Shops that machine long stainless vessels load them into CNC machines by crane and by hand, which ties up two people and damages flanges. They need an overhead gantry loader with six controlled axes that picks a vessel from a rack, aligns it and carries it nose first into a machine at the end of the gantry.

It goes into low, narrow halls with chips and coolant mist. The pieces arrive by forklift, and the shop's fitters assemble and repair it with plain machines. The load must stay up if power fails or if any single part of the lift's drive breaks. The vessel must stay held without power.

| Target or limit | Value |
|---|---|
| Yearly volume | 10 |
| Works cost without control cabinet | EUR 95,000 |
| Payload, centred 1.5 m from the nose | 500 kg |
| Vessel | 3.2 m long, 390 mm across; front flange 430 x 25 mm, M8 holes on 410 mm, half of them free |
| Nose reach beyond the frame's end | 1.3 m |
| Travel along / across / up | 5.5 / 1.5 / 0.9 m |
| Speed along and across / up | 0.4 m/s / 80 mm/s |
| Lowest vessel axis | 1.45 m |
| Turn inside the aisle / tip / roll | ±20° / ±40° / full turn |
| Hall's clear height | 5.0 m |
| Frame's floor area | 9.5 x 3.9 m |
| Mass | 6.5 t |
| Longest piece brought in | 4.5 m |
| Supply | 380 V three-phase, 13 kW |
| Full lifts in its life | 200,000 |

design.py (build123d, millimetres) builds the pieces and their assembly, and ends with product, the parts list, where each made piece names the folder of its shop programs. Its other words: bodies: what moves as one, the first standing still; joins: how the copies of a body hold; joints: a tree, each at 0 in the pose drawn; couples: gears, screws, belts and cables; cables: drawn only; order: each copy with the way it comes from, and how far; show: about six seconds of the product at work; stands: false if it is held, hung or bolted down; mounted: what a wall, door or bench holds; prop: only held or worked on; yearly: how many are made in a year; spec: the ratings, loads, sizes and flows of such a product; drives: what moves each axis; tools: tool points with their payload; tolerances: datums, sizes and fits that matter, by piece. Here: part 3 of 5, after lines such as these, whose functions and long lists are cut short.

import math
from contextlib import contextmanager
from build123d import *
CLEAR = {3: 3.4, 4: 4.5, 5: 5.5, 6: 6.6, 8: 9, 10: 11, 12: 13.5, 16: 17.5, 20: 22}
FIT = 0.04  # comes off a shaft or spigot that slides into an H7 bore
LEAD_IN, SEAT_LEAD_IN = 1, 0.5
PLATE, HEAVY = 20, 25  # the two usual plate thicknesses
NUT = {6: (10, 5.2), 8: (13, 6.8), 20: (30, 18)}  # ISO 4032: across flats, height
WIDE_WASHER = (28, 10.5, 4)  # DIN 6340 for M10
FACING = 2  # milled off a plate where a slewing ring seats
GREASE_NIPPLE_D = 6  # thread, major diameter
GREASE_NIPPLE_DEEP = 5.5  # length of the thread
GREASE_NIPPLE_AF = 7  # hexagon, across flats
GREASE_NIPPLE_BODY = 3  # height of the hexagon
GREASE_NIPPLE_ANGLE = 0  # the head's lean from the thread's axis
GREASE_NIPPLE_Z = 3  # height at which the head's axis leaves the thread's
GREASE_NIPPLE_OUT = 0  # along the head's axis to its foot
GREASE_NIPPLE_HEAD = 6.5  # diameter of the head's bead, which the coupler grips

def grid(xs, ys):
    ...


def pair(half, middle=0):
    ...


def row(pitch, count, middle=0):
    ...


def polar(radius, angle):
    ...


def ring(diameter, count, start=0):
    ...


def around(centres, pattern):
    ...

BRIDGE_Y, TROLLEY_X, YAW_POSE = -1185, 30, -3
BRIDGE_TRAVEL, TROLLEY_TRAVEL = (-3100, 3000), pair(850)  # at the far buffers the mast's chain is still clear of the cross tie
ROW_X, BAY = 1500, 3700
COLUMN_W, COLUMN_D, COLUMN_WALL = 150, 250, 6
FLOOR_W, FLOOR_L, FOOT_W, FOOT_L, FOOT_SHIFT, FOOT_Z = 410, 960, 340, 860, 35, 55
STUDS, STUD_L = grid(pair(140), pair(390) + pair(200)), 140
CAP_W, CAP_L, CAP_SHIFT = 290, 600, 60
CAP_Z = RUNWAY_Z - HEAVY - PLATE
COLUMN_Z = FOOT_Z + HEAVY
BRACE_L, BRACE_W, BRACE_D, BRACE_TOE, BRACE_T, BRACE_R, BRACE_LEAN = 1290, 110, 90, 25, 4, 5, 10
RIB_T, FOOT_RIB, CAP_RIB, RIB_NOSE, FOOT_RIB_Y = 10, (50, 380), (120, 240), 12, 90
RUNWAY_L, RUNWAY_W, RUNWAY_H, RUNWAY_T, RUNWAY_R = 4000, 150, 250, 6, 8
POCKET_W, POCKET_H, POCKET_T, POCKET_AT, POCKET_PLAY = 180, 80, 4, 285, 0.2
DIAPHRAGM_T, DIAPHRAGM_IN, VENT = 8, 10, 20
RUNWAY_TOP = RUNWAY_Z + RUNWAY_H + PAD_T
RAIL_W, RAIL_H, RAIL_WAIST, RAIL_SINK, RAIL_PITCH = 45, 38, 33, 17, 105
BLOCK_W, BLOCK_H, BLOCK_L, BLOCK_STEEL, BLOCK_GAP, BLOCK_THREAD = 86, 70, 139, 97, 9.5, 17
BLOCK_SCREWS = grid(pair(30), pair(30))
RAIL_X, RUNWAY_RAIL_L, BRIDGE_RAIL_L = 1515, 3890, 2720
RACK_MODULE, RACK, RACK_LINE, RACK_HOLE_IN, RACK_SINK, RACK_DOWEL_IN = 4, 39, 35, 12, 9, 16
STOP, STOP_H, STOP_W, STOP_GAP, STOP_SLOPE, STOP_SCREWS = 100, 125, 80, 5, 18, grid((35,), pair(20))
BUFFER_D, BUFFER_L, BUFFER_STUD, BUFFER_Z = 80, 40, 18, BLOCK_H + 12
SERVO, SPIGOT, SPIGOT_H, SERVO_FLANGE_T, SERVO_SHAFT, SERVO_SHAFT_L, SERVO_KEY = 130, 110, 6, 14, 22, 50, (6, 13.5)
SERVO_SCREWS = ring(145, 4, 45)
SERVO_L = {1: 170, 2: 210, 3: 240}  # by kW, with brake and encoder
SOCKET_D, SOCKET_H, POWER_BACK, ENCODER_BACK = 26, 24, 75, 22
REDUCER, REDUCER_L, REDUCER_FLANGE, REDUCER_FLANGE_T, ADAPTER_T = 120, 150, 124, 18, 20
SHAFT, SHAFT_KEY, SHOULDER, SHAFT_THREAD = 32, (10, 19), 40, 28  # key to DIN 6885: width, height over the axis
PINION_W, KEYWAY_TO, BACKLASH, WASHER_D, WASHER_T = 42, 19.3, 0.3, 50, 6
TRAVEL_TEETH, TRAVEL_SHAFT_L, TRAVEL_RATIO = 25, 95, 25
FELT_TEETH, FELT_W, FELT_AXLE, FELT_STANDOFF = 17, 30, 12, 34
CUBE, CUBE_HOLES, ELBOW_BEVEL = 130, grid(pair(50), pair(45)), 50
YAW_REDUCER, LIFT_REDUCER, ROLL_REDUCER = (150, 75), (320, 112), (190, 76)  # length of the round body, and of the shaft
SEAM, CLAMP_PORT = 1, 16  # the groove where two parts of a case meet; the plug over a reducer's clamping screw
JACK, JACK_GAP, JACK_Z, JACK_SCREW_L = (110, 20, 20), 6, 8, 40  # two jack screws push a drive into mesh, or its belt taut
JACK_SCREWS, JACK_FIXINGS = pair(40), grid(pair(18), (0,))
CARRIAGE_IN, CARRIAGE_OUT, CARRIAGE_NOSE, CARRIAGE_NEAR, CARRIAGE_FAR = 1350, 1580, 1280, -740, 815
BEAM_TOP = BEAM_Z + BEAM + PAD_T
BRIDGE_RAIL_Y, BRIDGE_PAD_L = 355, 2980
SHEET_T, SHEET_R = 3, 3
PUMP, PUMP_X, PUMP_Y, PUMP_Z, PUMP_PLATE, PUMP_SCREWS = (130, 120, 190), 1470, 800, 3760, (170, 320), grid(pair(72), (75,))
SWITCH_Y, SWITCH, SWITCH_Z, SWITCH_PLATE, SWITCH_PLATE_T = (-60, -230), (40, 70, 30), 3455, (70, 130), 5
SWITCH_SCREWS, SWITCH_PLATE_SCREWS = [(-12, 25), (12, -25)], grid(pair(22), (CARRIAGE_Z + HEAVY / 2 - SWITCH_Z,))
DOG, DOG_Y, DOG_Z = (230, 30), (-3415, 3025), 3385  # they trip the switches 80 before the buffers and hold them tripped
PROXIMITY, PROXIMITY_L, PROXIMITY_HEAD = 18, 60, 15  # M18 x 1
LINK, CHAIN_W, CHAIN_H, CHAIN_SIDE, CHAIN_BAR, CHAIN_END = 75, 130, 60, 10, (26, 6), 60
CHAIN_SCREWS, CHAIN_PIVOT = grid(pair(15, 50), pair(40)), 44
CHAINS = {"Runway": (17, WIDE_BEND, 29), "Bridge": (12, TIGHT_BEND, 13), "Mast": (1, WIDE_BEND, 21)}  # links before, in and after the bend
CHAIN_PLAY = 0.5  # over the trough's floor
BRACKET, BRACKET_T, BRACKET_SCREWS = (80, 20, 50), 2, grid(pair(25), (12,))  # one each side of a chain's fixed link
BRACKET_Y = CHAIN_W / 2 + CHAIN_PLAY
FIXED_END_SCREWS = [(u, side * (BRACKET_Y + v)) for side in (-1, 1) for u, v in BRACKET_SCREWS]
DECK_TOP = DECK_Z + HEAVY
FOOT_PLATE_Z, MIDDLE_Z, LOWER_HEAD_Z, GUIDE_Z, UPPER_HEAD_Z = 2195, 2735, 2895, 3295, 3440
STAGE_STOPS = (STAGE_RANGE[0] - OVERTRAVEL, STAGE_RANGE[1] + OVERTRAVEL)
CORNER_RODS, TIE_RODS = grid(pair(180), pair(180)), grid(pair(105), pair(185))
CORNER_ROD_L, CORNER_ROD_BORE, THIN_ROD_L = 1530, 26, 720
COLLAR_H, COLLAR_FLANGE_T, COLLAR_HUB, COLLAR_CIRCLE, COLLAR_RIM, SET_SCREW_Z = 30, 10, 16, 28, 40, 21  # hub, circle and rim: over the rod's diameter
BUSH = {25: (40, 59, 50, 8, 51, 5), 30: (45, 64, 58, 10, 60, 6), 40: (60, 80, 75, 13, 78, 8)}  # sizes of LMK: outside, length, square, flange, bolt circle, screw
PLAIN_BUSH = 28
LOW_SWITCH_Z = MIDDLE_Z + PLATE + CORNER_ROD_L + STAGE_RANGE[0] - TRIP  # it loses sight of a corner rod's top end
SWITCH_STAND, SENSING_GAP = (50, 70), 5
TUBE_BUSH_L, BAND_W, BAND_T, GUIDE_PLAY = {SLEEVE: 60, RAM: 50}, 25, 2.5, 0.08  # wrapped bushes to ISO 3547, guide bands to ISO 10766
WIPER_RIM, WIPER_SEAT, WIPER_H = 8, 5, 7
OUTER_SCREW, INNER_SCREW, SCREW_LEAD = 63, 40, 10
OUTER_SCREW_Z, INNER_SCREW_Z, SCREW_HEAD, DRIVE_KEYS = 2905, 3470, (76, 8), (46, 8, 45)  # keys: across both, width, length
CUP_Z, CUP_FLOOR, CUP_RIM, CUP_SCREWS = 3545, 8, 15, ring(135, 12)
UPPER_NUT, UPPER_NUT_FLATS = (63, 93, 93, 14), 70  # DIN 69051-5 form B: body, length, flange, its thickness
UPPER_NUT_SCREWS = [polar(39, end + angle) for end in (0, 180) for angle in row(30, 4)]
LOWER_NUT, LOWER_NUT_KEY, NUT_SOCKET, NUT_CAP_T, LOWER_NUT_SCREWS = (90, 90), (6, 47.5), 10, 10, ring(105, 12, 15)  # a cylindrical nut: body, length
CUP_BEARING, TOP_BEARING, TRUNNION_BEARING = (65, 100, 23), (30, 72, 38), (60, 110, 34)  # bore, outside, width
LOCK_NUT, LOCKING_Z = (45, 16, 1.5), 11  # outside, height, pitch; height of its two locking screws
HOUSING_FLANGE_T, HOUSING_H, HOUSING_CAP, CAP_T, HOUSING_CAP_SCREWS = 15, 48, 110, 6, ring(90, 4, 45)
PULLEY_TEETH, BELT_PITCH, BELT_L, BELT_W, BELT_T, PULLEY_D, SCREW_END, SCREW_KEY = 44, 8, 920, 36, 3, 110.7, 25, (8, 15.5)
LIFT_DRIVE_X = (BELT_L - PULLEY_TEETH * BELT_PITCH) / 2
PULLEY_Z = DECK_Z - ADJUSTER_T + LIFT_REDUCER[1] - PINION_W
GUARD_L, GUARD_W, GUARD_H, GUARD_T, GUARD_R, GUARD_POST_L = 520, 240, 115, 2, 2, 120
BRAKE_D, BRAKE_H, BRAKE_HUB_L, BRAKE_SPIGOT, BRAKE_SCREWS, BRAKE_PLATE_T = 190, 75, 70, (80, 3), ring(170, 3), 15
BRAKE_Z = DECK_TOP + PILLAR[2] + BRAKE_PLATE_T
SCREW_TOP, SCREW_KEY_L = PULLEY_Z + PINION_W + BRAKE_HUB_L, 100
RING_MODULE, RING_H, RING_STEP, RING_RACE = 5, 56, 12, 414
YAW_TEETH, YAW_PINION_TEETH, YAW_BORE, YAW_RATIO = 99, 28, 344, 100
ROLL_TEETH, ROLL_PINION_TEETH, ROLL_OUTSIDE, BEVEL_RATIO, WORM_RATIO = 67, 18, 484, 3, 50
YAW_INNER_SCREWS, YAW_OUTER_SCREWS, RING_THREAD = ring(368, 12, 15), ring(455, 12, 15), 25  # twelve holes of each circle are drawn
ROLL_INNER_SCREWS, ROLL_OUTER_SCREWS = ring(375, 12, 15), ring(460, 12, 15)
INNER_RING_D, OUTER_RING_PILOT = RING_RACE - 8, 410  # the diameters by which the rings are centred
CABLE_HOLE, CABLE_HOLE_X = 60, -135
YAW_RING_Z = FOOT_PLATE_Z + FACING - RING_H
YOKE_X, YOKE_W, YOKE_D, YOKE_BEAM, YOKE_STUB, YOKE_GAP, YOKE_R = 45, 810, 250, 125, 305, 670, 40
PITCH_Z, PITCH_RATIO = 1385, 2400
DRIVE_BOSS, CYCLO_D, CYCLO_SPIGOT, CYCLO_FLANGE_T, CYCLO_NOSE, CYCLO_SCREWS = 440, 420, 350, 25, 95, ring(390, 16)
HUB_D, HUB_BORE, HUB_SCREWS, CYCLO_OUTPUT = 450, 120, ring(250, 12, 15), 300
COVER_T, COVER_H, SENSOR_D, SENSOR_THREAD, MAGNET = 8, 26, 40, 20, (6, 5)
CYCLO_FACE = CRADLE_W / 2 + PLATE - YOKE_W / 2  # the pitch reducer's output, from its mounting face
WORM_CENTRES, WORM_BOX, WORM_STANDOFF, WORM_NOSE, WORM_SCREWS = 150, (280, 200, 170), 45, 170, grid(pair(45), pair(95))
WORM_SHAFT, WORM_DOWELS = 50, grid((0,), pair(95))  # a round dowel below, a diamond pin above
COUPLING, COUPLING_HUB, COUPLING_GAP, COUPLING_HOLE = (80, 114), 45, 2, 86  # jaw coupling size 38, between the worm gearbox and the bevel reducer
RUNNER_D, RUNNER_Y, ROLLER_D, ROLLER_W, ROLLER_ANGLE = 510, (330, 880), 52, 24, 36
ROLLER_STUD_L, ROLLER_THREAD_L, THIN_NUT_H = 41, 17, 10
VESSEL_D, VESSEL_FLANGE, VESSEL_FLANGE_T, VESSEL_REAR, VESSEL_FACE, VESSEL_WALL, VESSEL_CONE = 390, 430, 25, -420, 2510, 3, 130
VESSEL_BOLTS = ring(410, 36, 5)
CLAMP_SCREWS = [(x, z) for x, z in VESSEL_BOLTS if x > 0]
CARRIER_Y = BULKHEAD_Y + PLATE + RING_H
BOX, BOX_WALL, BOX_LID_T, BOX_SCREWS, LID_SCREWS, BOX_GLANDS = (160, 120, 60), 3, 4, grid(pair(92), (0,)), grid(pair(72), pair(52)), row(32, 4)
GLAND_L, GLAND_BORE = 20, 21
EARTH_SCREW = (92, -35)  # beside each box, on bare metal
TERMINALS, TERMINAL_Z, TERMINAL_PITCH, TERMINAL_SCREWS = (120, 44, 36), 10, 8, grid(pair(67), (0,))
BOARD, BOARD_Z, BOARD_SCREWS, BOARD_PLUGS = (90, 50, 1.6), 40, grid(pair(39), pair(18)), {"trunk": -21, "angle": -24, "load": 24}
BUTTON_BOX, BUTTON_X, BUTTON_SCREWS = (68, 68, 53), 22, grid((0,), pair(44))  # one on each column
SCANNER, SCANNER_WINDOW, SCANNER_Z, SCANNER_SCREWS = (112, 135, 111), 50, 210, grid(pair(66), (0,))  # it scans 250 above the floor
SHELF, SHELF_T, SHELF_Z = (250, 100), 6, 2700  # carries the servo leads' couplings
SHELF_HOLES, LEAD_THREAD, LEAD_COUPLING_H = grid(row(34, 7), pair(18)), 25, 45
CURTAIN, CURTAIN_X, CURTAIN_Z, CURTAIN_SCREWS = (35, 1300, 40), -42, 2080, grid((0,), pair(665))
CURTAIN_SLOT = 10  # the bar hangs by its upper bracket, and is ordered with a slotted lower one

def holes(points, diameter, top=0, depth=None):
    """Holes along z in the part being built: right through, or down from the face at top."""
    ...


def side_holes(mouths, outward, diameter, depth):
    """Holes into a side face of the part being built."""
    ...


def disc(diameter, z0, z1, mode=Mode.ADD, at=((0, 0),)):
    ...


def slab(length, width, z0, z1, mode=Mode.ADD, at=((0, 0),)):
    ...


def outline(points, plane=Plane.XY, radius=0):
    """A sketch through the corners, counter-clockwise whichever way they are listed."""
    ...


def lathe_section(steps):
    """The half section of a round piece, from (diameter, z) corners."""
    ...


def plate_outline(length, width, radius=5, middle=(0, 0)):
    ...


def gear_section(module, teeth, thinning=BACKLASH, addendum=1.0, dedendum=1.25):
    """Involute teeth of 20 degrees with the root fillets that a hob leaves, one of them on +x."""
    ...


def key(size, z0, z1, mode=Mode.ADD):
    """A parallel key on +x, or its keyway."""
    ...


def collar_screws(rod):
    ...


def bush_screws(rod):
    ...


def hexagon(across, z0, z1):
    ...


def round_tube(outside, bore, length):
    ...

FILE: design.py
def make_grease_nipple():
    lean = math.radians(GREASE_NIPPLE_ANGLE)
    along = (math.sin(lean), 0, math.cos(lean))
    with BuildPart() as nipple:
        Cylinder(GREASE_NIPPLE_D / 2, GREASE_NIPPLE_DEEP, align=(Align.CENTER, Align.CENTER, Align.MAX))
        chamfer(nipple.edges().group_by(Axis.Z)[0], 0.6)
        with BuildSketch():
            RegularPolygon(GREASE_NIPPLE_AF / 2, 6, major_radius=False, rotation=30)  # a flat faces +x
        extrude(amount=GREASE_NIPPLE_BODY)
        with BuildSketch(Plane(origin=(0, 0, GREASE_NIPPLE_Z), x_dir=(along[2], 0, -along[0]), z_dir=(0, -1, 0))):  # half the head
            f = GREASE_NIPPLE_OUT
            Polygon((0, 0), (3, 0), (3, f), (2.45, f + 1.4), (2.45, f + 2.8), (GREASE_NIPPLE_HEAD / 2, f + 3.8), (GREASE_NIPPLE_HEAD / 2, f + 4.9), (1.6, f + 7.5), (0, f + 7.5), align=None)
        revolve(axis=Axis((0, 0, GREASE_NIPPLE_Z), along))
        with Locations(Plane(origin=(0, 0, GREASE_NIPPLE_Z), x_dir=(along[2], 0, -along[0]), z_dir=along).offset(GREASE_NIPPLE_OUT + 7.5)):
            Cylinder(1, 1, mode=Mode.SUBTRACT)
            with Locations((0, 0, -0.9)):
                Sphere(0.9)  # the ball that closes it
        with Locations((0, 0, -GREASE_NIPPLE_DEEP)):
            Cylinder(1.25, GREASE_NIPPLE_DEEP + GREASE_NIPPLE_Z, align=(Align.CENTER, Align.CENTER, Align.MIN), mode=Mode.SUBTRACT)
    return nipple.part


def make_lock_nut():
    outside, height, _ = LOCK_NUT
    with BuildPart() as nut:
        add(round_tube(outside, TOP_BEARING[0], height))
        slab(5, 5, 0, height, Mode.SUBTRACT, at=ring(outside, 2))
        side_holes([(0, outside / 2, LOCKING_Z)], (0, 1, 0), 5, outside)
    return nut.part


def make_guard_post():
    with BuildPart() as post:
        hexagon(NUT[8][0], 0, GUARD_POST_L)
        disc(8, -14, 0)
        holes([(0, 0)], 8, GUARD_POST_L, 20)
    return post.part


def make_buffer():
    with BuildPart() as buffer:
        disc(BUFFER_D, 0, BUFFER_L)
        fillet(buffer.edges().sort_by(Axis.Z)[-1], 6)
        disc(12, -BUFFER_STUD, 0)
    return buffer.part


def rail_section(play=0):
    w, n, h = RAIL_W / 2 + play, RAIL_WAIST / 2 + play, RAIL_H
    half = [(w, 0), (w, 0.45 * h), (n, 0.58 * h), (n, 0.68 * h), (w, 0.8 * h), (w, h + play)]
    return outline(half + [(-y, z) for y, z in half[::-1]], Plane.YZ)


def make_rail(length, screws):
    with BuildPart() as rail:
        extrude(rail_section(), length / 2, both=True)
        with Locations(*[(x, 0, RAIL_H) for x in screws]):
            CounterBoreHole(7, 10, RAIL_SINK)
    return rail.part


def make_guide_block():
    with BuildPart() as block:
        slab(BLOCK_STEEL, BLOCK_W, BLOCK_GAP, BLOCK_H)
        slab(BLOCK_L, BLOCK_W - 3, BLOCK_GAP, BLOCK_H - 3)  # end caps and wipers
        extrude(rail_section(0.05), BLOCK_L, both=True, mode=Mode.SUBTRACT)
        holes(BLOCK_SCREWS, 10, BLOCK_H, BLOCK_THREAD)
    return block.part

def make_rack(length, screws, dowels):
    """Along x with its pitch line on y = 0, teeth toward +y and a gap at x = 0; butted lengths are drawn as one."""
    pitch, slope = math.pi * RACK_MODULE, math.tan(math.radians(20))
    count = int(length / 2 / pitch - 0.5)
    gap = [(side * (pitch / 4 + y * slope), y) for side, y in ((-1, RACK_MODULE), (-1, -1.25 * RACK_MODULE), (1, -1.25 * RACK_MODULE), (1, RACK_MODULE))]
    teeth = [(k * pitch + x, y) for k in range(-count, count + 1) for x, y in gap]
    with BuildPart() as rack:
        extrude(Face(Wire.make_polygon([(length / 2, RACK_MODULE), (length / 2, -RACK_LINE), (-length / 2, -RACK_LINE), (-length / 2, RACK_MODULE)] + teeth)), RACK, dir=(0, 0, 1))
        with Locations(*[(x, RACK_HOLE_IN - RACK_LINE, RACK) for x in screws]):
            CounterBoreHole(CLEAR[8] / 2, 7.5, RACK_SINK, RACK)
        holes(grid(dowels, (RACK_HOLE_IN - RACK_LINE,)), 8)
    return rack.part


def make_felt_pinion():
    with BuildPart() as wheel:
        extrude(gear_section(RACK_MODULE, FELT_TEETH, 2 * BACKLASH), FELT_W)
        holes([(0, 0)], FELT_AXLE + 0.1)
    return wheel.part


def make_felt_axle():
    """z = 0 is the face that it is screwed against."""
    with BuildPart() as axle:
        disc(10, -14, 0)
        disc(20, 0, FELT_STANDOFF - 0.1)
        disc(FELT_AXLE, 0, FELT_STANDOFF + FELT_W + 1)
        disc(24, FELT_STANDOFF + FELT_W + 0.1, FELT_STANDOFF + FELT_W + 3)
    return axle.part


def make_guide_bush(rod):
    """The flange lies on z = 0 and the body points down."""
    outside, length, square, flange, _, screw = BUSH[rod]
    with BuildPart() as bush:
        extrude(plate_outline(square, square, screw), flange)
        disc(outside - FIT, flange - length, 0)
        holes([(0, 0)], rod + FIT)
        holes(bush_screws(rod), CLEAR[screw])
    return bush.part


def make_stop_ring(rod, outside, length):
    return round_tube(outside, rod - 1, length)  # stretched over its rod


def make_rod_plug():
    with BuildPart() as plug:
        disc(39, 0, 4)
        disc(CORNER_ROD_BORE + 1, -12, 0)
        holes([(0, 0)], 3)  # lets the tube breathe
    return plug.part


def make_wiper(tube):
    return round_tube(tube[0] + WIPER_RIM, tube[0], WIPER_H)


def make_tube_bush(tube, housing):
    return round_tube(housing[1], tube[0] - FIT + GUIDE_PLAY, TUBE_BUSH_L[tube])


def make_guide_band(tube):
    return round_tube(tube[1] - GUIDE_PLAY, tube[1] - 2 * BAND_T, BAND_W)


def make_grommet():
    return round_tube(CABLE_HOLE + 1.5, CABLE_HOLE - 6, PLATE)


def make_plain_bush():
    return round_tube(PLAIN_BUSH, 25 + 2 * FIT, PLATE)


def race(diameter, width, middle, play=0):
    """Where two bearing rings meet: the rolling elements are drawn as a ridge on the inner ring."""
    ridge = width / 5
    return [(diameter + play, middle - ridge), (diameter + 2 * ridge + play, middle), (diameter + play, middle + ridge)]


def make_inner_ring(bore, outside, width):
    split = (bore + outside) / 2 - width / 5
    with BuildPart() as inner:
        revolve(lathe_section([(bore, width), (bore, 0), (split, 0), *race(split, width, width / 2), (split, width)]), Axis.Z)
    return inner.part


def make_outer_ring(bore, outside, width):
    split = (bore + outside) / 2 - width / 5
    with BuildPart() as outer:
        revolve(lathe_section([(outside, width), (outside, 0), (split + 8, 0), *race(split, width, width / 2, 0.1), (split + 8, width)]), Axis.Z)
    return outer.part


# ======== Bought: slewing rings; the outer ring stands on z = 0, and the inner ring ends at RING_H

def slewing_core(play=0):
    return lathe_section([(0, RING_H), (0, 0), (INNER_RING_D + 10 * play, 0), *race(INNER_RING_D, 40, RING_H / 2, play), (INNER_RING_D + 10 * play, RING_H)])


def make_yaw_outer_ring():
    with BuildPart() as outer:
        extrude(gear_section(RING_MODULE, YAW_TEETH), RING_H - RING_STEP)
        revolve(slewing_core(0.2), Axis.Z, mode=Mode.SUBTRACT)
        disc(OUTER_RING_PILOT, 0, 2 * FACING, Mode.SUBTRACT)
        holes(YAW_OUTER_SCREWS, 12, RING_THREAD, RING_THREAD)
    return outer.part


def make_roll_outer_ring():
    with BuildPart() as outer:
        disc(ROLL_OUTSIDE, 0, RING_H - RING_STEP)
        revolve(slewing_core(0.2), Axis.Z, mode=Mode.SUBTRACT)
        holes(ROLL_OUTER_SCREWS, 12, RING_THREAD, RING_THREAD)
    return outer.part


def slewing_inner(screws):
    with BuildPart() as inner:
        revolve(slewing_core(), Axis.Z)
        disc(ROLL_OUTSIDE, 0, RING_STEP, Mode.SUBTRACT)
        holes(screws, 12, RING_H, RING_THREAD)
    return inner.part


def make_yaw_inner_ring():
    with BuildPart() as inner:
        add(slewing_inner(YAW_INNER_SCREWS))
        holes([(0, 0)], YAW_BORE)
    return inner.part


def make_roll_inner_ring():
    with BuildPart() as inner:
        add(slewing_inner(ROLL_INNER_SCREWS))
        extrude(gear_section(RING_MODULE, ROLL_TEETH, -BACKLASH, 1.25, 0.8), RING_H, mode=Mode.SUBTRACT)
    return inner.part


# ======== Bought: servos and reducers; z = 0 is the mounting face and the shaft points down

def rotor_steps(kilowatts, play=0):
    """Shaft, magnet drum, brake disc and encoder disc."""
    back, shaft = SERVO_L[kilowatts], 25 + play / 5
    steps = [(shaft, -SPIGOT_H)]
    for diameter, z0, z1 in ((70, 28, back - 85), (90, back - 62, back - 54), (45, back - 24, back - 20)):
        steps += [(shaft, z0 - play / 5), (diameter + 2 * play, z0 - play / 5), (diameter + 2 * play, z1 + play / 5), (shaft, z1 + play / 5)]
    return [(0, -SPIGOT_H), *steps[:-1], (0, steps[-1][1])]


def make_servo_case(kilowatts):
    back = SERVO_L[kilowatts]
    with BuildPart() as case:
        extrude(plate_outline(SERVO, SERVO, 8), back)
        chamfer(case.edges().group_by(Axis.Z)[-1], 5)
        for z in (SERVO_FLANGE_T + 8, back - (POWER_BACK + ENCODER_BACK) / 2):  # the seams of the front shield and the encoder's cap
            with BuildSketch(Plane.XY.offset(z)):
                Rectangle(SERVO + 2, SERVO + 2)
                Rectangle(SERVO - 2 * SEAM, SERVO - 2 * SEAM, mode=Mode.SUBTRACT)
            extrude(amount=SEAM, mode=Mode.SUBTRACT)
        disc(52, SERVO_FLANGE_T, back, Mode.SUBTRACT, at=grid(pair(SERVO / 2 - 3), pair(SERVO / 2 - 3)))  # room for the driver
        disc(SPIGOT - FIT, 0.5 - SPIGOT_H, 0)
        holes(SERVO_SCREWS, CLEAR[8])
        with Locations(*[(0, (SERVO + SOCKET_H) / 2, back - z) for z in (POWER_BACK, ENCODER_BACK)]):  # M23 sockets with their keyed plugs
            Cylinder(SOCKET_D / 2, SOCKET_H, rotation=(90, 0, 0))
        revolve(lathe_section(rotor_steps(kilowatts, 0.5)), Axis.Z, mode=Mode.SUBTRACT)
    return case.part


def make_servo_rotor(kilowatts):
    with BuildPart() as rotor:
        revolve(lathe_section(rotor_steps(kilowatts)), Axis.Z)
        disc(SERVO_SHAFT - FIT, -SERVO_SHAFT_L, 0)
        key(SERVO_KEY, -SERVO_SHAFT_L, -15)
    return rotor.part


def input_hub():
    """The keyed hub that takes a servo's shaft; z = 0 is the servo's face."""
    with BuildPart() as hub:
        disc(SHOULDER, -SERVO_SHAFT_L - 4, -10)
        disc(SHOULDER + 10, -30, -20)
        holes([(0, 0)], SERVO_SHAFT, 0, SERVO_SHAFT_L)
        key(SERVO_KEY, -SERVO_SHAFT_L, 0, Mode.SUBTRACT)
    return hub.part


def servo_socket():
    """The room for a servo's spigot, its screws and the input hub."""
    with BuildPart() as room:
        disc(SPIGOT, -SPIGOT_H, 0)
        disc(SHOULDER + 0.1, -SERVO_SHAFT_L - 12, 0)
        disc(SHOULDER + 10.1, -30.1, -19.9)
        disc(8, -ADAPTER_T, 0, at=SERVO_SCREWS)
    return room.part


def reducer_nose(length):
    """Flange, spigot and round body, with the room for the output shaft and its planet carrier."""
    with BuildPart() as nose:
        extrude(plate_outline(REDUCER_FLANGE, REDUCER_FLANGE, 10), REDUCER_FLANGE_T)
        disc(REDUCER, 0, length)
        with Locations((0, 0, 38), (0, 0, 88)):  # the seams of the ring gear
            add(round_tube(REDUCER + 2, REDUCER - 2 * SEAM, SEAM), mode=Mode.SUBTRACT)
        disc(SPIGOT - FIT, -10, 0)
        chamfer(nose.edges().sort_by(Axis.Z)[0], LEAD_IN)
        holes(SERVO_SCREWS, 10)
        disc(SHOULDER + 0.1, -10, 90, Mode.SUBTRACT)
        disc(96, 39.9, 85.1, Mode.SUBTRACT)
    return nose.part


def output_shaft(length):
    with BuildPart() as shaft:
        disc(SHAFT - FIT, 0.5 - length, 0)
        chamfer(shaft.edges().sort_by(Axis.Z)[0], LEAD_IN)
        key(SHAFT_KEY, 3 - length, PINION_W - length - 2)
        disc(SHOULDER, PINION_W - length, 40)
        disc(92, 40, 58)  # planet carrier
        disc(36, 58, 85, at=ring(58, 3))  # planets
        side_holes([(0, 0, -length)], (0, 0, -1), 10, SHAFT_THREAD)
    return shaft.part


def make_travel_reducer_case():
    with BuildPart() as case:
        add(reducer_nose(REDUCER_L))
        with BuildSketch(Plane.XY.offset(REDUCER_L)):
            RectangleRounded(SERVO, SERVO, 8)
        extrude(amount=-ADAPTER_T - 12)
        for side in (-1, 1):
            side_holes([(side * SERVO / 2, 0, REDUCER_L - 16)], (side, 0, 0), CLAMP_PORT, 3)
        add(Pos(0, 0, REDUCER_L) * servo_socket(), mode=Mode.SUBTRACT)
    return case.part


def make_travel_reducer_output():
    return output_shaft(TRAVEL_SHAFT_L)


def make_sun_input():
    with BuildPart() as sun:
        add(input_hub())
        disc(21, -88, -SERVO_SHAFT_L - 2)
    return sun.part


def elbow(length):
    """The servo's place on a right-angle reducer."""
    return Plane((CUBE / 2 + ADAPTER_T, 0, length + CUBE / 2), x_dir=(0, 1, 0), z_dir=(1, 0, 0)).location


def angle_case(length, adapter):
    half = CUBE / 2
    with BuildPart() as case:
        add(reducer_nose(length))
        extrude(outline([(-half, length), (half + adapter, length), (half + adapter, length + CUBE), (8 - half, length + CUBE), (-half, length + CUBE - 30)], Plane.XZ), half, both=True)
        disc(SHOULDER + 0.1, 80, length + 30, Mode.SUBTRACT)
        slab(66, 66, length + 30, length + 100, Mode.SUBTRACT)
    return case.part


def make_angle_reducer_case(length):
    half, top = CUBE / 2, length + CUBE
    with BuildPart() as case:
        add(angle_case(length, ADAPTER_T))
        extrude(outline([(-half, top), (ELBOW_BEVEL - half, top), (-half, top - ELBOW_BEVEL)], Plane.XZ), half, both=True, mode=Mode.SUBTRACT)
        add(elbow(length) * servo_socket(), mode=Mode.SUBTRACT)
        for side in (-1, 1):
            side_holes([(half + ADAPTER_T / 2, side * half, length + half)], (0, side, 0), CLAMP_PORT, 3)
    return case.part


def make_roll_reducer_case():
    """It has an input shaft in place of a servo's socket."""
    length = ROLL_REDUCER[0]
    with BuildPart() as case:
        add(angle_case(length, 0))
        side_holes([(CUBE / 2, 0, length + CUBE / 2)], (1, 0, 0), SHOULDER + 0.1, CUBE / 2)
        side_holes([(CUBE / 2 - 9.9, 0, length + CUBE / 2)], (1, 0, 0), SHOULDER + 10.1, 10.2)
        holes(CUBE_HOLES, 8, length + CUBE, 12)
    return case.part


def make_angle_reducer_output(length, shaft):
    middle = length + CUBE / 2
    with BuildPart() as output:  # planetary stage and bevel wheel in one
        add(output_shaft(shaft))
        revolve(lathe_section([(0, 50), (20, 50), (20, middle - 33), (60, middle - 33), (60, middle - 30.5), (30, middle - 15.5), (0, middle - 15.5)]), Axis.Z)
    return output.part


def bevel_pinion(middle):
    return lathe_section([(0, middle + 32), (60, middle + 32), (60, middle + 30.5), (30, middle + 15.5), (0, middle + 15.5)])


def make_bevel_input():
    with BuildPart() as bevel:
        add(input_hub())
        revolve(bevel_pinion(-CUBE / 2 - ADAPTER_T), Axis.Z)
    return bevel.part


def make_shaft_input():
    """z = 0 is the face of the case."""
    end = COUPLING_GAP + COUPLING_HUB
    with BuildPart() as shaft:
        revolve(bevel_pinion(-CUBE / 2), Axis.Z)
        disc(SHOULDER, 30 - CUBE / 2, COUPLING_GAP)
        disc(SHOULDER + 10, -20, -10)
        disc(SHAFT - FIT, 0, end)
        key(SHAFT_KEY, COUPLING_GAP + 2, end - 3)
    return shaft.part


def make_jaw_coupling():
    diameter, length = COUPLING
    with BuildPart() as coupling:  # two hubs and their spider are drawn as one
        disc(diameter - 4, 0, length)
        for start in (0, length - COUPLING_HUB):
            disc(diameter, start, start + COUPLING_HUB)
            side_holes([(diameter / 2, 0, start + COUPLING_HUB / 3)], (1, 0, 0), 8, diameter / 2)
        holes([(0, 0)], SHAFT)
        key(SHAFT_KEY, 0, length, Mode.SUBTRACT)
    return coupling.part


def cyclo_core(play=0):
    """Output flange, main bearing and cycloid discs."""
    return lathe_section([(0, CYCLO_FACE), (CYCLO_OUTPUT + play, CYCLO_FACE), *race(CYCLO_OUTPUT, 50, -35, play), (CYCLO_OUTPUT + play, 20 + play), (0, 20 + play)])


def make_pitch_reducer_case():
    with BuildPart() as case:
        revolve(lathe_section([(0, -70), (CYCLO_SPIGOT - 4, -70), (CYCLO_SPIGOT - 0.1, -68), (CYCLO_SPIGOT - 0.1, 0), (CYCLO_D, 0), (CYCLO_D, CYCLO_FLANGE_T), (CYCLO_SPIGOT, CYCLO_FLANGE_T),
                               (CYCLO_SPIGOT - 10, 50), (200, 55), (190, CYCLO_NOSE), (0, CYCLO_NOSE)]), Axis.Z)
        revolve(cyclo_core(0.2), Axis.Z, mode=Mode.SUBTRACT)
        holes(CYCLO_SCREWS, CLEAR[12])
        holes([(0, 0)], 24)
        add(Pos(0, 0, CYCLO_NOSE) * servo_socket(), mode=Mode.SUBTRACT)
    return case.part


def make_pitch_reducer_output():
    with BuildPart() as output:
        revolve(cyclo_core(), Axis.Z)
        holes([(0, 0)], 22, 20, 20)
        side_holes([(x, y, CYCLO_FACE) for x, y in HUB_SCREWS], (0, 0, -1), 16, 30)
    return output.part


WORM_SERVO = Plane((-WORM_NOSE, -WORM_CENTRES, WORM_STANDOFF + WORM_BOX[2] / 2), x_dir=(0, 0, 1), z_dir=(-1, 0, 0)).location


def make_worm_case():
    width, top, thick = WORM_BOX
    middle, half = WORM_STANDOFF + thick / 2, width / 2
    with BuildPart() as case:
        extrude(outline([(-half, -WORM_CENTRES), (half, -WORM_CENTRES), (half, top - 70), (half - 60, top), (60 - half, top), (-half, top - 70)], Plane.XY.offset(WORM_STANDOFF), 20), thick)
        chamfer(case.edges().group_by(Axis.Z)[-1] + case.edges().group_by(Axis.Z)[0], 12)
        slab(width + 12, 55, WORM_STANDOFF + 6, WORM_STANDOFF + thick - 6, at=[(0, 60)])  # machined foot pads
        slab(width + 12, 20, WORM_STANDOFF + 6, WORM_STANDOFF + thick - 6, at=[(0, 115)])
        slab(width + 8, 6, WORM_STANDOFF + 20, WORM_STANDOFF + thick - 20, at=grid((0,), row(25, 4, -30)))  # cooling ribs
        extrude(plate_outline(125, 230, 15), WORM_STANDOFF + 12)  # output flange
        disc(170, WORM_STANDOFF, WORM_STANDOFF + thick + 6)  # bearing cover
        with Locations(WORM_SERVO):
            with Locations((0, 0, -(WORM_NOSE + half + 8) / 2)):
                Cylinder(62, WORM_NOSE + half + 8)  # worm housing
            with Locations((0, 0, -12)):
                Box(SERVO, SERVO, 24)
            with Locations((0, 0, -WORM_NOSE - half - 8)):
                Cylinder(42, 8, mode=Mode.SUBTRACT)  # sealing cap
            with Locations((0, 0, -160)):
                Cylinder(26, 200, mode=Mode.SUBTRACT)
        add(WORM_SERVO * servo_socket(), mode=Mode.SUBTRACT)
        disc(WORM_SHAFT + 0.1, 0, middle + 60.1, Mode.SUBTRACT)
        disc(2 * WORM_CENTRES - 46, middle - 20.1, middle + 20.1, Mode.SUBTRACT)
        holes(WORM_SCREWS, 12, RING_THREAD, RING_THREAD)
        holes(WORM_DOWELS, 10, PLATE, PLATE)
    return case.part


def make_worm_wheel():
    middle = WORM_STANDOFF + WORM_BOX[2] / 2
    with BuildPart() as wheel:
        disc(2 * WORM_CENTRES - 51, middle - 20, middle + 20)
        disc(WORM_SHAFT, 0, middle + 60)
        disc(SHAFT - FIT, -COUPLING_HUB, 0)
        key(SHAFT_KEY, 3 - COUPLING_HUB, -2)
    return wheel.part


def make_worm():
    with BuildPart() as worm:
        add(input_hub())
        disc(30, -255, -SERVO_SHAFT_L - 2)
        disc(50, -WORM_NOSE - 50, -WORM_NOSE + 50)
    return worm.part


# ======== Bought: the lift's screws and belt

def make_inner_screw():
    """Heights as in the mast; two keys on its lower end, past the ball track, slide in the hollow screw and turn it."""
    seat, end = DECK_TOP + HOUSING_FLANGE_T - TOP_BEARING[2], SCREW_TOP - 0.5
    with BuildPart() as screw:
        disc(INNER_SCREW, INNER_SCREW_Z, seat)
        slab(DRIVE_KEYS[0], DRIVE_KEYS[1] - 2 * FIT, INNER_SCREW_Z, INNER_SCREW_Z + DRIVE_KEYS[2])
        disc(TOP_BEARING[0], seat, PULLEY_Z)
        disc(SCREW_END - FIT, PULLEY_Z, end)
        slab(8, SCREW_KEY[0], PULLEY_Z + 4, PULLEY_Z + 4 + SCREW_KEY_L, Mode.SUBTRACT, at=[(SCREW_END / 2, 0)])
        holes([(0, 0)], 10, end, SHAFT_THREAD)
    return screw.part


def make_screw_key():
    with BuildPart() as bar:
        slab(7, SCREW_KEY[0], 4, 4 + SCREW_KEY_L, at=[(SCREW_KEY[1] - 3.5, 0)])
    return bar.part


def make_outer_screw():
    """It hangs on the cup's bearing by its own head."""
    seat = CUP_Z + CUP_FLOOR
    head = seat + CUP_BEARING[2]
    top = head + SCREW_HEAD[1]
    with BuildPart() as screw:
        disc(OUTER_SCREW, OUTER_SCREW_Z, seat)
        disc(CUP_BEARING[0], seat, head)
        disc(SCREW_HEAD[0], head, top)
        holes([(0, 0)], INNER_SCREW + 1, top)
        slab(DRIVE_KEYS[0] + 1, DRIVE_KEYS[1], OUTER_SCREW_Z, top, Mode.SUBTRACT)
    return screw.part


def make_upper_nut():
    """The flange lies on z = 0 and the body points down."""
    body, length, flange, thickness = UPPER_NUT
    with BuildPart() as nut:
        disc(flange, 0, thickness)
        slab(flange + 2, UPPER_NUT_FLATS, 0, thickness, Mode.INTERSECT)
        disc(body - FIT, thickness - length, 0)
        holes([(0, 0)], INNER_SCREW + 0.1)
        holes(UPPER_NUT_SCREWS, CLEAR[8])
    return nut.part


def make_lower_nut():
    body, length = LOWER_NUT
    with BuildPart() as nut:
        disc(body - FIT, 0, length)
        key(LOWER_NUT_KEY, length / 3, 2 * length / 3)
        holes([(0, 0)], OUTER_SCREW + 0.1)
    return nut.part


def make_pulley(bore, keyway):
    """It has one flange; the two pulleys face opposite ways and guide the belt between them."""
    rim = (PINION_W - BELT_W) / 2 - 1
    with BuildPart() as pulley:
        disc(PULLEY_D, 0, PINION_W)
        holes(ring(PULLEY_D - 2, PULLEY_TEETH), 5)
        disc(PULLEY_D + 10, PINION_W - rim, PINION_W)
        holes([(0, 0)], bore)
        key(keyway, 0, PINION_W, Mode.SUBTRACT)
    return pulley.part


def make_safety_brake():
    with BuildPart() as case:
        disc(BRAKE_D, 0, BRAKE_H)
        chamfer(case.edges().sort_by(Axis.Z)[-1], 3)
        disc(BRAKE_SPIGOT[0] - FIT, -BRAKE_SPIGOT[1], 0)
        holes([(0, 0)], WASHER_D + 2)
        disc(152, 13.8, 26.2, Mode.SUBTRACT)
        disc(WASHER_D + 20, 35, BRAKE_H, Mode.SUBTRACT)
        holes(BRAKE_SCREWS, 8, 13, 13)
    return case.part


def make_brake_rotor():
    with BuildPart() as rotor:
        disc(WASHER_D, PULLEY_Z + PINION_W - BRAKE_Z, SCREW_TOP - BRAKE_Z)
        disc(149, 14, 26)
        holes([(0, 0)], SCREW_END)
        key(SCREW_KEY, -BRAKE_HUB_L, BRAKE_HUB_L, Mode.SUBTRACT)
    return rotor.part


def make_belt():
    with BuildPart() as belt:  # its back only
        with BuildSketch():
            SlotCenterToCenter(LIFT_DRIVE_X, PULLEY_D + 2 * BELT_T)
            SlotCenterToCenter(LIFT_DRIVE_X, PULLEY_D + 0.1, mode=Mode.SUBTRACT)
        extrude(amount=BELT_W / 2, both=True)
    return belt.part


# ======== Bought: cam rollers, energy chains and electrics

def make_roller_stud():
    """KR 52; z = 0 is the face that it is screwed against."""
    with BuildPart() as stud:
        disc(20, -ROLLER_STUD_L, ROLLER_W)
        disc(30, 0, 3)
        disc(30, ROLLER_W - 1, ROLLER_W + 1)
    return stud.part


def make_roller():
    with BuildPart() as roller:
        revolve(lathe_section([(30.2, 1), (ROLLER_D, 1), (ROLLER_D, ROLLER_W + 1), (30.2, ROLLER_W + 1), (30.2, ROLLER_W - 1.1), (20.05, ROLLER_W - 1.1), (20.05, 3.1), (30.2, 3.1)]), Axis.Z)
    return roller.part


def chain_pins(first, bend, second):
    """The pins of an energy chain: from its moving end along -x, round a half turn toward -y, and back; with each link's heading."""
    headings = [180] * first + [180 + 180 * k / bend for k in range(1, bend)] + [0] * second
    pins = [(0, 0)]
    for heading in headings:
        pins += around(pins[-1:], [polar(LINK, heading)])
    return pins, headings


def make_chain(first, bend, second, side=1):
    pins, headings = chain_pins(first, bend, second)
    links = [Location(((a[0] + b[0]) / 2, (a[1] + b[1]) / 2), heading) for a, b, heading in zip(pins, pins[1:], headings)]
    with BuildPart() as chain:
        for way in (-1, 1):
            for inset, these in ((0, links[::2]), (2, links[1::2])):  # outer and inner side plates
                with BuildSketch(Plane.XY.offset(way * (CHAIN_W / 2 - inset))):
                    with Locations(*these):
                        SlotCenterToCenter(LINK, CHAIN_H - inset)
                extrude(amount=-way * (CHAIN_SIDE - 2 * inset))
            disc(CHAIN_PIVOT, way * CHAIN_W / 2, way * (CHAIN_W / 2 - 3), Mode.SUBTRACT, at=pins)
        with BuildSketch():
            with Locations(*links):
                with Locations(*grid((0,), pair((CHAIN_H - CHAIN_BAR[1]) / 2 - 2))):
                    Rectangle(*CHAIN_BAR)
        extrude(amount=CHAIN_W / 2 - 4, both=True)
        slab(CHAIN_END + 20, CHAIN_BAR[1], -CHAIN_W / 2 + 1, CHAIN_W / 2 - 1, at=[(CHAIN_END / 2 + 12, side * (CHAIN_H - CHAIN_BAR[1]) / 2)])  # end bracket
        side_holes([(u, side * CHAIN_H / 2, v) for u, v in CHAIN_SCREWS], (0, side, 0), CLEAR[8], CHAIN_BAR[1])
    return chain.part


def make_chain_bracket():
    """Its leg stands at y = 0 beside the chain's fixed link; the stud that snaps into that link's pivot is left off."""
    length, foot, height = BRACKET
    with BuildPart() as bracket:
        slab(length, foot, 0, BRACKET_T, at=[(0, foot / 2)])
        slab(length, BRACKET_T, 0, height, at=[(0, BRACKET_T / 2)])
        holes(BRACKET_SCREWS, CLEAR[6])
    return bracket.part


def make_lead_coupling():
    with BuildPart() as coupling:
        disc(LEAD_THREAD, -2 * SHELF_T, 0)
        hexagon(27, 0, 6)
        disc(SOCKET_D, 0, LEAD_COUPLING_H)
        disc(20, -2 * SHELF_T, 0, Mode.SUBTRACT)  # takes the keyed plug from the cabinet
    return coupling.part


def make_junction_box():
    length, width, height = BOX
    with BuildPart() as box:
        extrude(plate_outline(length, width), height)
        extrude(plate_outline(length + 44, 30), 6)  # fixing lugs
        with Locations(*[(x, 0, height / 2) for x in BOX_GLANDS]):
            Cylinder(14, width + 2 * GLAND_L, rotation=(90, 0, 0))
            Cylinder(GLAND_BORE / 2, width + 2 * GLAND_L, rotation=(90, 0, 0), mode=Mode.SUBTRACT)
        slab(length - 2 * BOX_WALL, width - 2 * BOX_WALL, BOX_WALL, height, Mode.SUBTRACT)
        slab(12, 12, 0, height, at=LID_SCREWS)
        holes(LID_SCREWS, 4, height, 12)
        holes(BOX_SCREWS, CLEAR[6])
        disc(10, 0, TERMINAL_Z, at=TERMINAL_SCREWS)
        holes(TERMINAL_SCREWS, 4, TERMINAL_Z, 8)
    return box.part


def make_terminal_strip():
    length, width, top = TERMINALS
    with BuildPart() as strip:
        slab(length, width, TERMINAL_Z, top)
        slab(length + 26, 15, TERMINAL_Z, TERMINAL_Z + 2)
        slab(1, width / 2, top - 4, top, Mode.SUBTRACT, at=grid(row(TERMINAL_PITCH, length // TERMINAL_PITCH - 1), (0,)))
        disc(7, top, BOARD_Z, at=BOARD_SCREWS)
        holes(BOARD_SCREWS, 3, BOARD_Z, 8)
        holes(TERMINAL_SCREWS, CLEAR[4])
    return strip.part


def make_box_lid():
    with BuildPart() as lid:
        extrude(plate_outline(*BOX[:2]), BOX_LID_T)
        holes(LID_SCREWS, CLEAR[4])
    return lid.part


def make_sensor_board():
    with BuildPart() as board:
        slab(*BOARD[:2], 0, BOARD[2])
        holes(BOARD_SCREWS, 3.2)
    return board.part


def make_stop_station():
    length, width, height = BUTTON_BOX
    with BuildPart() as station:
        extrude(plate_outline(length, width), height)
        extrude(plate_outline(24, width + 36), 4)
        disc(28, height, height + 18)
        disc(40, height + 18, height + 32)
        holes(BUTTON_SCREWS, CLEAR[5])
    return station.part


def make_light_curtain():
    width, length, height = CURTAIN
    with BuildPart() as bar:
        slab(width, length, 0, height)
        slab(width - 8, length + 56, 0, 6)
        below, above = CURTAIN_SCREWS
        holes([above], CLEAR[6])
        with BuildSketch():
            with Locations(below):
                SlotOverall(CURTAIN_SLOT, CLEAR[6], rotation=90)
        extrude(amount=height, mode=Mode.SUBTRACT)
    return bar.part


def make_scanner():
    width, height, depth = SCANNER
    with BuildPart() as scanner:
        extrude(plate_outline(width, height - SCANNER_WINDOW, middle=(0, -SCANNER_WINDOW / 2)), depth)
        extrude(plate_outline(width + 40, 30), 6)
        with Locations((0, (height - SCANNER_WINDOW) / 2, depth / 2)):
            Cone(36, 48, SCANNER_WINDOW, rotation=(-90, 0, 0))
        holes(SCANNER_SCREWS, CLEAR[6])
    return scanner.part


def make_proximity_switch():
    with BuildPart() as switch:
        disc(PROXIMITY, -PROXIMITY_L, 0)
        hexagon(24, 0, 4)  # lock nut
        disc(12, 0, PROXIMITY_HEAD)  # M12 plug
    return switch.part


def make_limit_switch():
    width, length, height = SWITCH
    reach = ROW_X - RUNWAY_W / 2 - DOG[1] - CARRIAGE_IN + 6  # the dog presses the roller in by 6
    with BuildPart() as switch:
        extrude(plate_outline(width, length), height)
        slab(14, SWITCH_Z - DOG_Z, 12, 28, at=[(0, (DOG_Z - SWITCH_Z) / 2)])
        with Locations((0, DOG_Z + RIB_T / 2 - SWITCH_Z, reach - 12)):
            Cylinder(12, 8, rotation=(90, 0, 0))
        holes(SWITCH_SCREWS, CLEAR[4])
    return switch.part


def make_angle_sensor():
    with BuildPart() as sensor:
        disc(SENSOR_D, 0, 30)
        disc(SENSOR_THREAD, -COVER_T, 0)
    return sensor.part


def make_sensor_magnet():
    diameter, height = MAGNET
    with BuildPart() as magnet:
        disc(diameter, 0, height)
    return magnet.part


def make_load_sensor():
    with BuildPart() as sensor:
        disc(50, 0, 10)
        disc(16, 10, 30)
        disc(30, -50, 0)
    return sensor.part


def make_grease_pump():
    width, depth, height = PUMP
    with BuildPart() as pump:
        extrude(plate_outline(width, height - 60, 10, (0, -30)), depth)  # reservoir
        extrude(plate_outline(width + 10, 12, 3, (0, 38)), depth + 5)
        extrude(plate_outline(width - 30, 60, 10, (0, 65)), depth - 20)  # motor head
        extrude(plate_outline(width + 34, 30, middle=(0, 75)), 6)
        holes(PUMP_SCREWS, CLEAR[6])
    return pump.part


def make_vessel():
    """The load, drawn empty: z runs along the roll axis."""
    front, d, w = VESSEL_FACE + VESSEL_FLANGE_T, VESSEL_D, VESSEL_WALL
    tip = front + VESSEL_CONE
    seams = [corner for z in row(430, 6, 1330) for corner in ((d, z - 5), (d - 2, z), (d, z + 5))]
    with BuildPart() as vessel:
        revolve(lathe_section([(0, VESSEL_REAR - 80), (d / 2, VESSEL_REAR - 60), (d, VESSEL_REAR), *seams, (d, VESSEL_FACE), (VESSEL_FLANGE, VESSEL_FACE), (VESSEL_FLANGE, front), (d - 30, front),
                               (50, tip), (50, tip + 15), (76, tip + 15), (76, tip + 35), (10, tip + 35), (10, tip - w), (44, tip - w), (d - 40, front - w), (d - 2 * w, VESSEL_FACE),
                               (d - 2 * w, VESSEL_REAR + w), (d / 2, VESSEL_REAR - 60 + w), (0, VESSEL_REAR - 80 + w)]), Axis.Z)
        holes(CLAMP_SCREWS, CLEAR[8], front, VESSEL_FLANGE_T)
        disc(14, front, front + 10, at=[point for point in VESSEL_BOLTS if point not in CLAMP_SCREWS])
    return vessel.part


# ======== Assembly: each call places copies, gives them to a body and notes their step of the order

UP, DOWN, RIGHT, LEFT, FAR, NEAR = (0, 0, 1), (0, 0, -1), (1, 0, 0), (-1, 0, 0), (0, 1, 0), (0, -1, 0)
places, bodies, joins, joints, couples, servos, boxes, sensors = {}, {"frame": []}, [], [], [], {}, {}, {}
order = []
benches = [order]  # the order, and the groups that are being built aside


def on(x=0, y=0, z=0, up=UP, along=None):
    """A place whose z points along up; unless along says otherwise, an upright piece keeps its y pointing up."""
    along = along or (RIGHT if up in (UP, DOWN) else Vector(UP).cross(Vector(up)))
    return Plane((x, y, z), x_dir=along, z_dir=up).location


def point(place, x=0, y=0, z=0):
    return [round(v, 3) for v in (place * Pos(x, y, z)).position]


def direction(place, way=UP):
    return [round(v, 6) for v in (place * Pos(*way)).position - place.position]


def weld(first, others):
    joins.extend([a, b, "weld"] for a in first for b in others)


def press(pieces, seats):
    joins.extend([a, b, "press"] for a, b in zip(pieces, seats))


def copies(name, piece):
    return [place * piece for place in places[name]]

class Site:
    """A body of the machine, and the frame in which places and directions are given."""

    def __init__(self, body, frame=Location()):
        self.body, self.frame = body, frame

    def at(self, place=Location(), body=None):
        return Site(body or self.body, self.frame * place)

    def copy(self, piece, place=Location()):
        places.setdefault(piece, []).append(self.frame * place)
        bodies.setdefault(self.body, []).append(f"{piece}-{len(places[piece])}")
        return bodies[self.body][-1]

    def step(self, names, way=UP, travel=150):
        benches[-1].append({"put": names, "from": direction(self.frame, way), "travel": travel})
        return names

    def by_way_of(self, *moves):
        """Adds further straight moves, outward, to the last step."""
        step = benches[-1][-1]
        way, travel = step.pop("from"), step.pop("travel")
        step["path"] = [[travel * v for v in way], *(direction(self.frame, move) for move in moves)]

    def put(self, piece, *spots, way=UP, travel=150, welded=()):
        names = self.step([self.copy(piece, spot) for spot in spots or [Location()]], way, travel)
        weld(names, welded)
        return names

    def screws(self, size, length, points, z=0, up=UP):
        return self.put(f"Screw M{size}x{length}", *[on(x, y, z, up) for x, y in points], way=up, travel=length + 5)

    def washered_screws(self, length, points, z=0, up=UP, way_out=()):
        self.put("Wide washer", *[on(x, y, z, up) for x, y in points], way=up, travel=20)
        self.by_way_of(*way_out)
        self.screws(10, length, points, z + up[2] * WIDE_WASHER[2], up)
        self.by_way_of(*way_out)

    def dowels(self, size, length, points, z, seat, up=UP):
        """Pressed into the copy named seat, with their leading ends at z."""
        press(self.put(f"Dowel {size}x{length}", *[on(x, y, z, up) for x, y in points], way=up, travel=length + 20), [seat] * len(points))

    @contextmanager
    def group(self, name, way=UP, travel=300):
        benches.append([])
        yield
        steps = benches.pop()
        benches[-1].append({"group": name, "steps": steps})
        self.step([f"@{name}"], way, travel)

    def joint(self, name, kind, moves, at=(0, 0, 0), axis=UP, **more):
        joints.append({"name": name, "type": kind, "on": self.body, "moves": moves, "at": point(self.frame, *at), "axis": direction(self.frame, axis), **more})

    def spindle(self, name, z=0):
        """A body of that name which turns about this frame's z."""
        self.joint(name, "hinge", name, (0, 0, z))
        return self.at(body=name)


def couple(follows, drive, ratio, between, **more):
    couples.append({"follows": follows, "drive": drive, "ratio": ratio, "between": between, **more})


def fit_servo(site, axis, kilowatts):
    """Screws a servo to its reducer; its keyed shaft goes into the input hub."""
    pieces = [site.copy(f"Servo {kilowatts} kW"), site.spindle(f"{axis} rotor", 20).copy(f"Rotor {kilowatts} kW")]
    site.step(pieces, travel=SERVO_SHAFT_L + 10)
    site.screws(8, 30, SERVO_SCREWS, SERVO_FLANGE_T)
    servos[axis] = (site, kilowatts, pieces)


def fit_reducer(site, axis, kind, ratio, plate, spin, inlet, inlet_body=None, sliding=False):
    """Screws a reducer to a plate from the shaft's side; gives the site of its output shaft."""
    shaft = site.spindle(f"{axis} shaft", 20).at(Rot(0, 0, spin))
    inlet_body = inlet_body or f"{axis} rotor"
    _, output, hub = site.step([site.copy(f"{kind} reducer"), shaft.copy(f"{kind} reducer output"), site.at(inlet, inlet_body).copy(f"{kind} reducer input")], travel=110)
    if sliding:
        site.washered_screws(plate + 20, SERVO_SCREWS, -plate, DOWN)
    else:
        site.screws(10, 5 * ((plate + 16) // 5), SERVO_SCREWS, -plate, DOWN)
    couple(inlet_body, shaft.body, ratio, [hub, output], unit=True)
    return shaft


def fit_wheel(shaft, piece, length):
    """A pinion or pulley on its key, drawn against the shoulder by a washer and screw."""
    wheel = shaft.put(piece, Pos(0, 0, -length), way=DOWN, travel=PINION_W + 5)
    shaft.put("End washer", Pos(0, 0, -length - WASHER_T), way=DOWN, travel=20)
    shaft.screws(10, 25, [(0, 0)], -length - WASHER_T, DOWN)
    return wheel[0]


def fit_travel_drive(site, axis, plate, spin, sliding=False):
    inlet = Pos(0, 0, REDUCER_L)
    shaft = fit_reducer(site, axis, "Travel", TRAVEL_RATIO, plate, spin, inlet, sliding=sliding)
    wheel = fit_wheel(shaft, "Travel pinion", TRAVEL_SHAFT_L)
    fit_servo(site.at(inlet), axis, 2)
    return wheel


def fit_jack(site, *way_out):
    """The site lies in the middle of the edge that is pushed, with y pointing the way of the push."""
    block = site.at(Pos(0, -JACK_GAP - JACK[1] / 2, 0))
    with site.group(f"jack {len(places.get('Jack block', ())) + 1}", travel=30):
        block.put("Jack block")
        block.put("Nut M8", *[on(x, -JACK[1] / 2, JACK_Z, NEAR) for x in JACK_SCREWS], way=NEAR, travel=20)
        site.put("Jack screw", *[on(x, -JACK_SCREW_L, JACK_Z, NEAR) for x in JACK_SCREWS], way=NEAR, travel=JACK_SCREW_L)
    site.by_way_of(*way_out)
    block.screws(8, 30, JACK_FIXINGS, JACK[2])
    site.by_way_of(*way_out)


def fit_proximity(site, name):
    site.put("Proximity switch", travel=PROXIMITY_L + 5)
    sensors[name] = site


def fit_felt(site, name, spin):
    wheel = site.spindle(name, FELT_STANDOFF + FELT_W / 2).copy("Felt pinion", Pos(0, 0, FELT_STANDOFF) * Rot(0, 0, spin))
    site.step([site.copy("Felt axle"), wheel], travel=20)
    return wheel


def fit_stop(site):
    site.put("End stop")
    site.screws(12, 140, STOP_SCREWS, STOP_H)
    site.put("Buffer", on(0, 0, BUFFER_Z, LEFT), way=LEFT, travel=25)


def fit_box(site, name, board=False):
    site.put("Junction box", travel=40)
    site.screws(6, 16, BOX_SCREWS, 6)
    site.screws(6, 10, [EARTH_SCREW])
    site.put("Terminal strip", travel=70)
    site.put("Screw M4x8", *[Pos(x, y, TERMINAL_Z + 2) for x, y in TERMINAL_SCREWS], travel=70)
    if board:
        site.put("Sensor board", Pos(0, 0, BOARD_Z), travel=70)
        site.screws(3, 8, BOARD_SCREWS, BOARD_Z + BOARD[2])
    site.put("Box lid", Pos(0, 0, BOX[2]), travel=20)
    site.screws(4, 12, LID_SCREWS, BOX[2] + BOX_LID_T)
    boxes[name] = site


def fit_chain(site, name, fixed, side=1, nuts=True):
    """Screws a chain's moving end to the site's body, and the brackets of its fixed link to the other."""
    benches[-1].append({"put": [site.copy(f"{name} chain")], "in_place": "threaded"})
    site.at(on(0, side * (CHAIN_H / 2 - CHAIN_BAR[1]), 0, (0, -side, 0), RIGHT)).screws(8, 16, CHAIN_SCREWS)
    x, y = chain_pins(*CHAINS[name])[0][-1]
    anchor = site.at(on(x, y - CHAIN_H / 2 - CHAIN_PLAY, 0, FAR, RIGHT), fixed.body)
    anchor.put("Chain bracket", *[Rot(0, 0, angle) * Pos(0, BRACKET_Y, 0) for angle in (0, 180)], travel=100)
    anchor.screws(6, 12, FIXED_END_SCREWS, BRACKET_T)
    if nuts:
        anchor.put("Nut M6", *[on(u, v, -SHEET_T, DOWN) for u, v in FIXED_END_SCREWS], way=DOWN, travel=20)
    chains[name] = site


def fit_collars(site, rod, centres, z, up=UP):
    site.put(f"Collar {rod}", *[on(x, y, z, up, (0, math.copysign(1, y), 0)) for x, y in centres], way=up, travel=40)
    site.screws(6, 25, around(centres, collar_screws(rod)), z + up[2] * COLLAR_FLANGE_T, up)


def fit_set_screws(site, centres, z):
    for x, y in centres:
        out = (0, math.copysign(1, y), 0)
        site.put("Set screw M8x10", on(x, y + out[1] * (40 / 2 + 10), z, out), way=out, travel=15)


def fit_bushes(site, rod, centres, z, up=UP):
    _, length, _, flange, _, screw = BUSH[rod]
    site.put(f"Guide bush {rod}", *[on(x, y, z, up) for x, y in centres], way=up, travel=length)
    site.screws(screw, {5: 20, 6: 25, 8: 30}[screw], around(centres, bush_screws(rod)), z + up[2] * flange, up)


frame = Site("frame")
bridge = frame.at(Pos(0, BRIDGE_Y, 0), "bridge")
trolley = bridge.at(Pos(TROLLEY_X, 0, 0), "trolley")
upper, lower = trolley.at(body="upper stage"), trolley.at(body="lower stage")
turntable = trolley.at(Rot(0, 0, YAW_POSE), "yoke")
yoke = turntable.at(Pos(YOKE_X, 0, 0))
cradle = yoke.at(Pos(0, 0, PITCH_Z), "cradle")
carrier = cradle.at(body="carrier")
low_switch = trolley.at(on(CORNER_RODS[1][0], CORNER_RODS[1][1] + 40 / 2 + SENSING_GAP + PROXIMITY_L, LOW_SWITCH_Z, FAR))
shelf = frame.at(on(ROW_X + (COLUMN_W + SHELF[1]) / 2, -BAY, SHELF_Z, UP, FAR))
rows = {1: frame, -1: frame.at(Rot(0, 0, 180))}  # the left row of columns is the right one turned round
racks, chains = {}, {}
guards = []  # row and y of each safety device's column, and the last corners of its lead: outward, off the column's face, height

frame.joint("bridge", "slide", "bridge", (RAIL_X, BRIDGE_Y, RUNWAY_TOP + RAIL_H), FAR, range=[y - BRIDGE_Y for y in BRIDGE_TRAVEL])
bridge.joint("trolley", "slide", "trolley", (TROLLEY_X, BRIDGE_RAIL_Y, BEAM_TOP + RAIL_H), RIGHT, range=[x - TROLLEY_X for x in TROLLEY_TRAVEL])
# The stages can run from stop ring to stop ring; the controller keeps them within STAGE_RANGE.
trolley.joint("lift", "slide", "upper stage", (0, 0, GUIDE_Z), range=STAGE_STOPS)
upper.joint("lift second stage", "slide", "lower stage", (0, 0, MIDDLE_Z), range=STAGE_STOPS)
# The yaw has the range that the middle columns leave free where the load is drawn; its ring can turn fully in an open bay.
# Pitch has its own full range; the controller keeps the long load off the columns, the floor and the mast's chain.
# The chain hangs over the load: the nose rises its full 45 degrees only once the yaw has turned it aside, past the range given here and so in an open bay.
lower.joint("yaw", "hinge", "yoke", (0, 0, YAW_RING_Z + RING_H / 2), range=pair(30, -YAW_POSE))
yoke.joint("pitch", "hinge", "cradle", (0, 0, PITCH_Z), RIGHT, range=pair(45))
cradle.joint("roll", "hinge", "carrier", (0, CARRIER_Y - RING_H / 2, 0), FAR, range=pair(180))


def erect_column(site, name, piece):
    base = site.at(Pos(FOOT_SHIFT, 0, 0))
    base.put("Floor plate")
    base.put("Stud", *[Pos(x, y, STUD_L) for x, y in STUDS], travel=30)
    base.put("Nut", *[Pos(x, y, FOOT_Z - NUT[20][1]) for x, y in STUDS])
    with site.group(name):
        foot = base.put("Foot plate", Pos(0, 0, FOOT_Z))
        tube = site.put(piece, Pos(0, 0, COLUMN_Z), welded=foot)
        cap = site.put("Column cap", Pos(CAP_SHIFT, 0, CAP_Z), welded=tube)
        site.put("Foot rib", *[on(-COLUMN_W / 2, y - RIB_T / 2, COLUMN_Z, FAR) for y in pair(FOOT_RIB_Y)], way=LEFT, welded=foot + tube)
        for angle, reach in ((0, COLUMN_W / 2), (90, COLUMN_D / 2), (-90, COLUMN_D / 2)):
            site.at(Rot(0, 0, angle)).put("Cap rib", on(reach, -RIB_T / 2, CAP_Z, FAR, RIGHT), way=RIGHT, welded=cap + tube)
        if piece == "Supply column":
            shelf.put("Connector shelf", way=NEAR, welded=tube)
        rise, run = polar(1, BRACE_LEAN)
        for angle in (90, -90):
            toe = on(COLUMN_D / 2 + BRACE_L * run, 0, COLUMN_Z, (-rise, 0, -run), (-run, 0, rise))
            site.at(Rot(0, 0, angle)).put("Brace", toe * Pos(0, 0, -BRACE_TOE), way=(1, 0, 1), welded=foot + tube)
    base.put("Nut", *[Pos(x, y, COLUMN_Z) for x, y in STUDS], travel=70)


def weld_box_beam(site, kind, length, width, height):
    """A box beam along x, standing on z = 0: two shells, two fork pockets and a diaphragm in each end."""
    shells = site.put(f"{kind} shell", on(0, -width / 2, height / 2, FAR))
    shells = shells + site.put(f"{kind} shell", on(0, width / 2, height / 2, NEAR), way=FAR, welded=shells)
    site.put(f"{kind} pocket", *[on(x, -width / 2, height / 2, FAR) for x in pair(POCKET_AT)], way=FAR, travel=width + 10, welded=shells)
    for end in (LEFT, RIGHT):
        site.put(f"{kind} diaphragm", on(end[0] * (length / 2 - DIAPHRAGM_IN - DIAPHRAGM_T), 0, height / 2, end), way=end, welded=shells)
    return shells
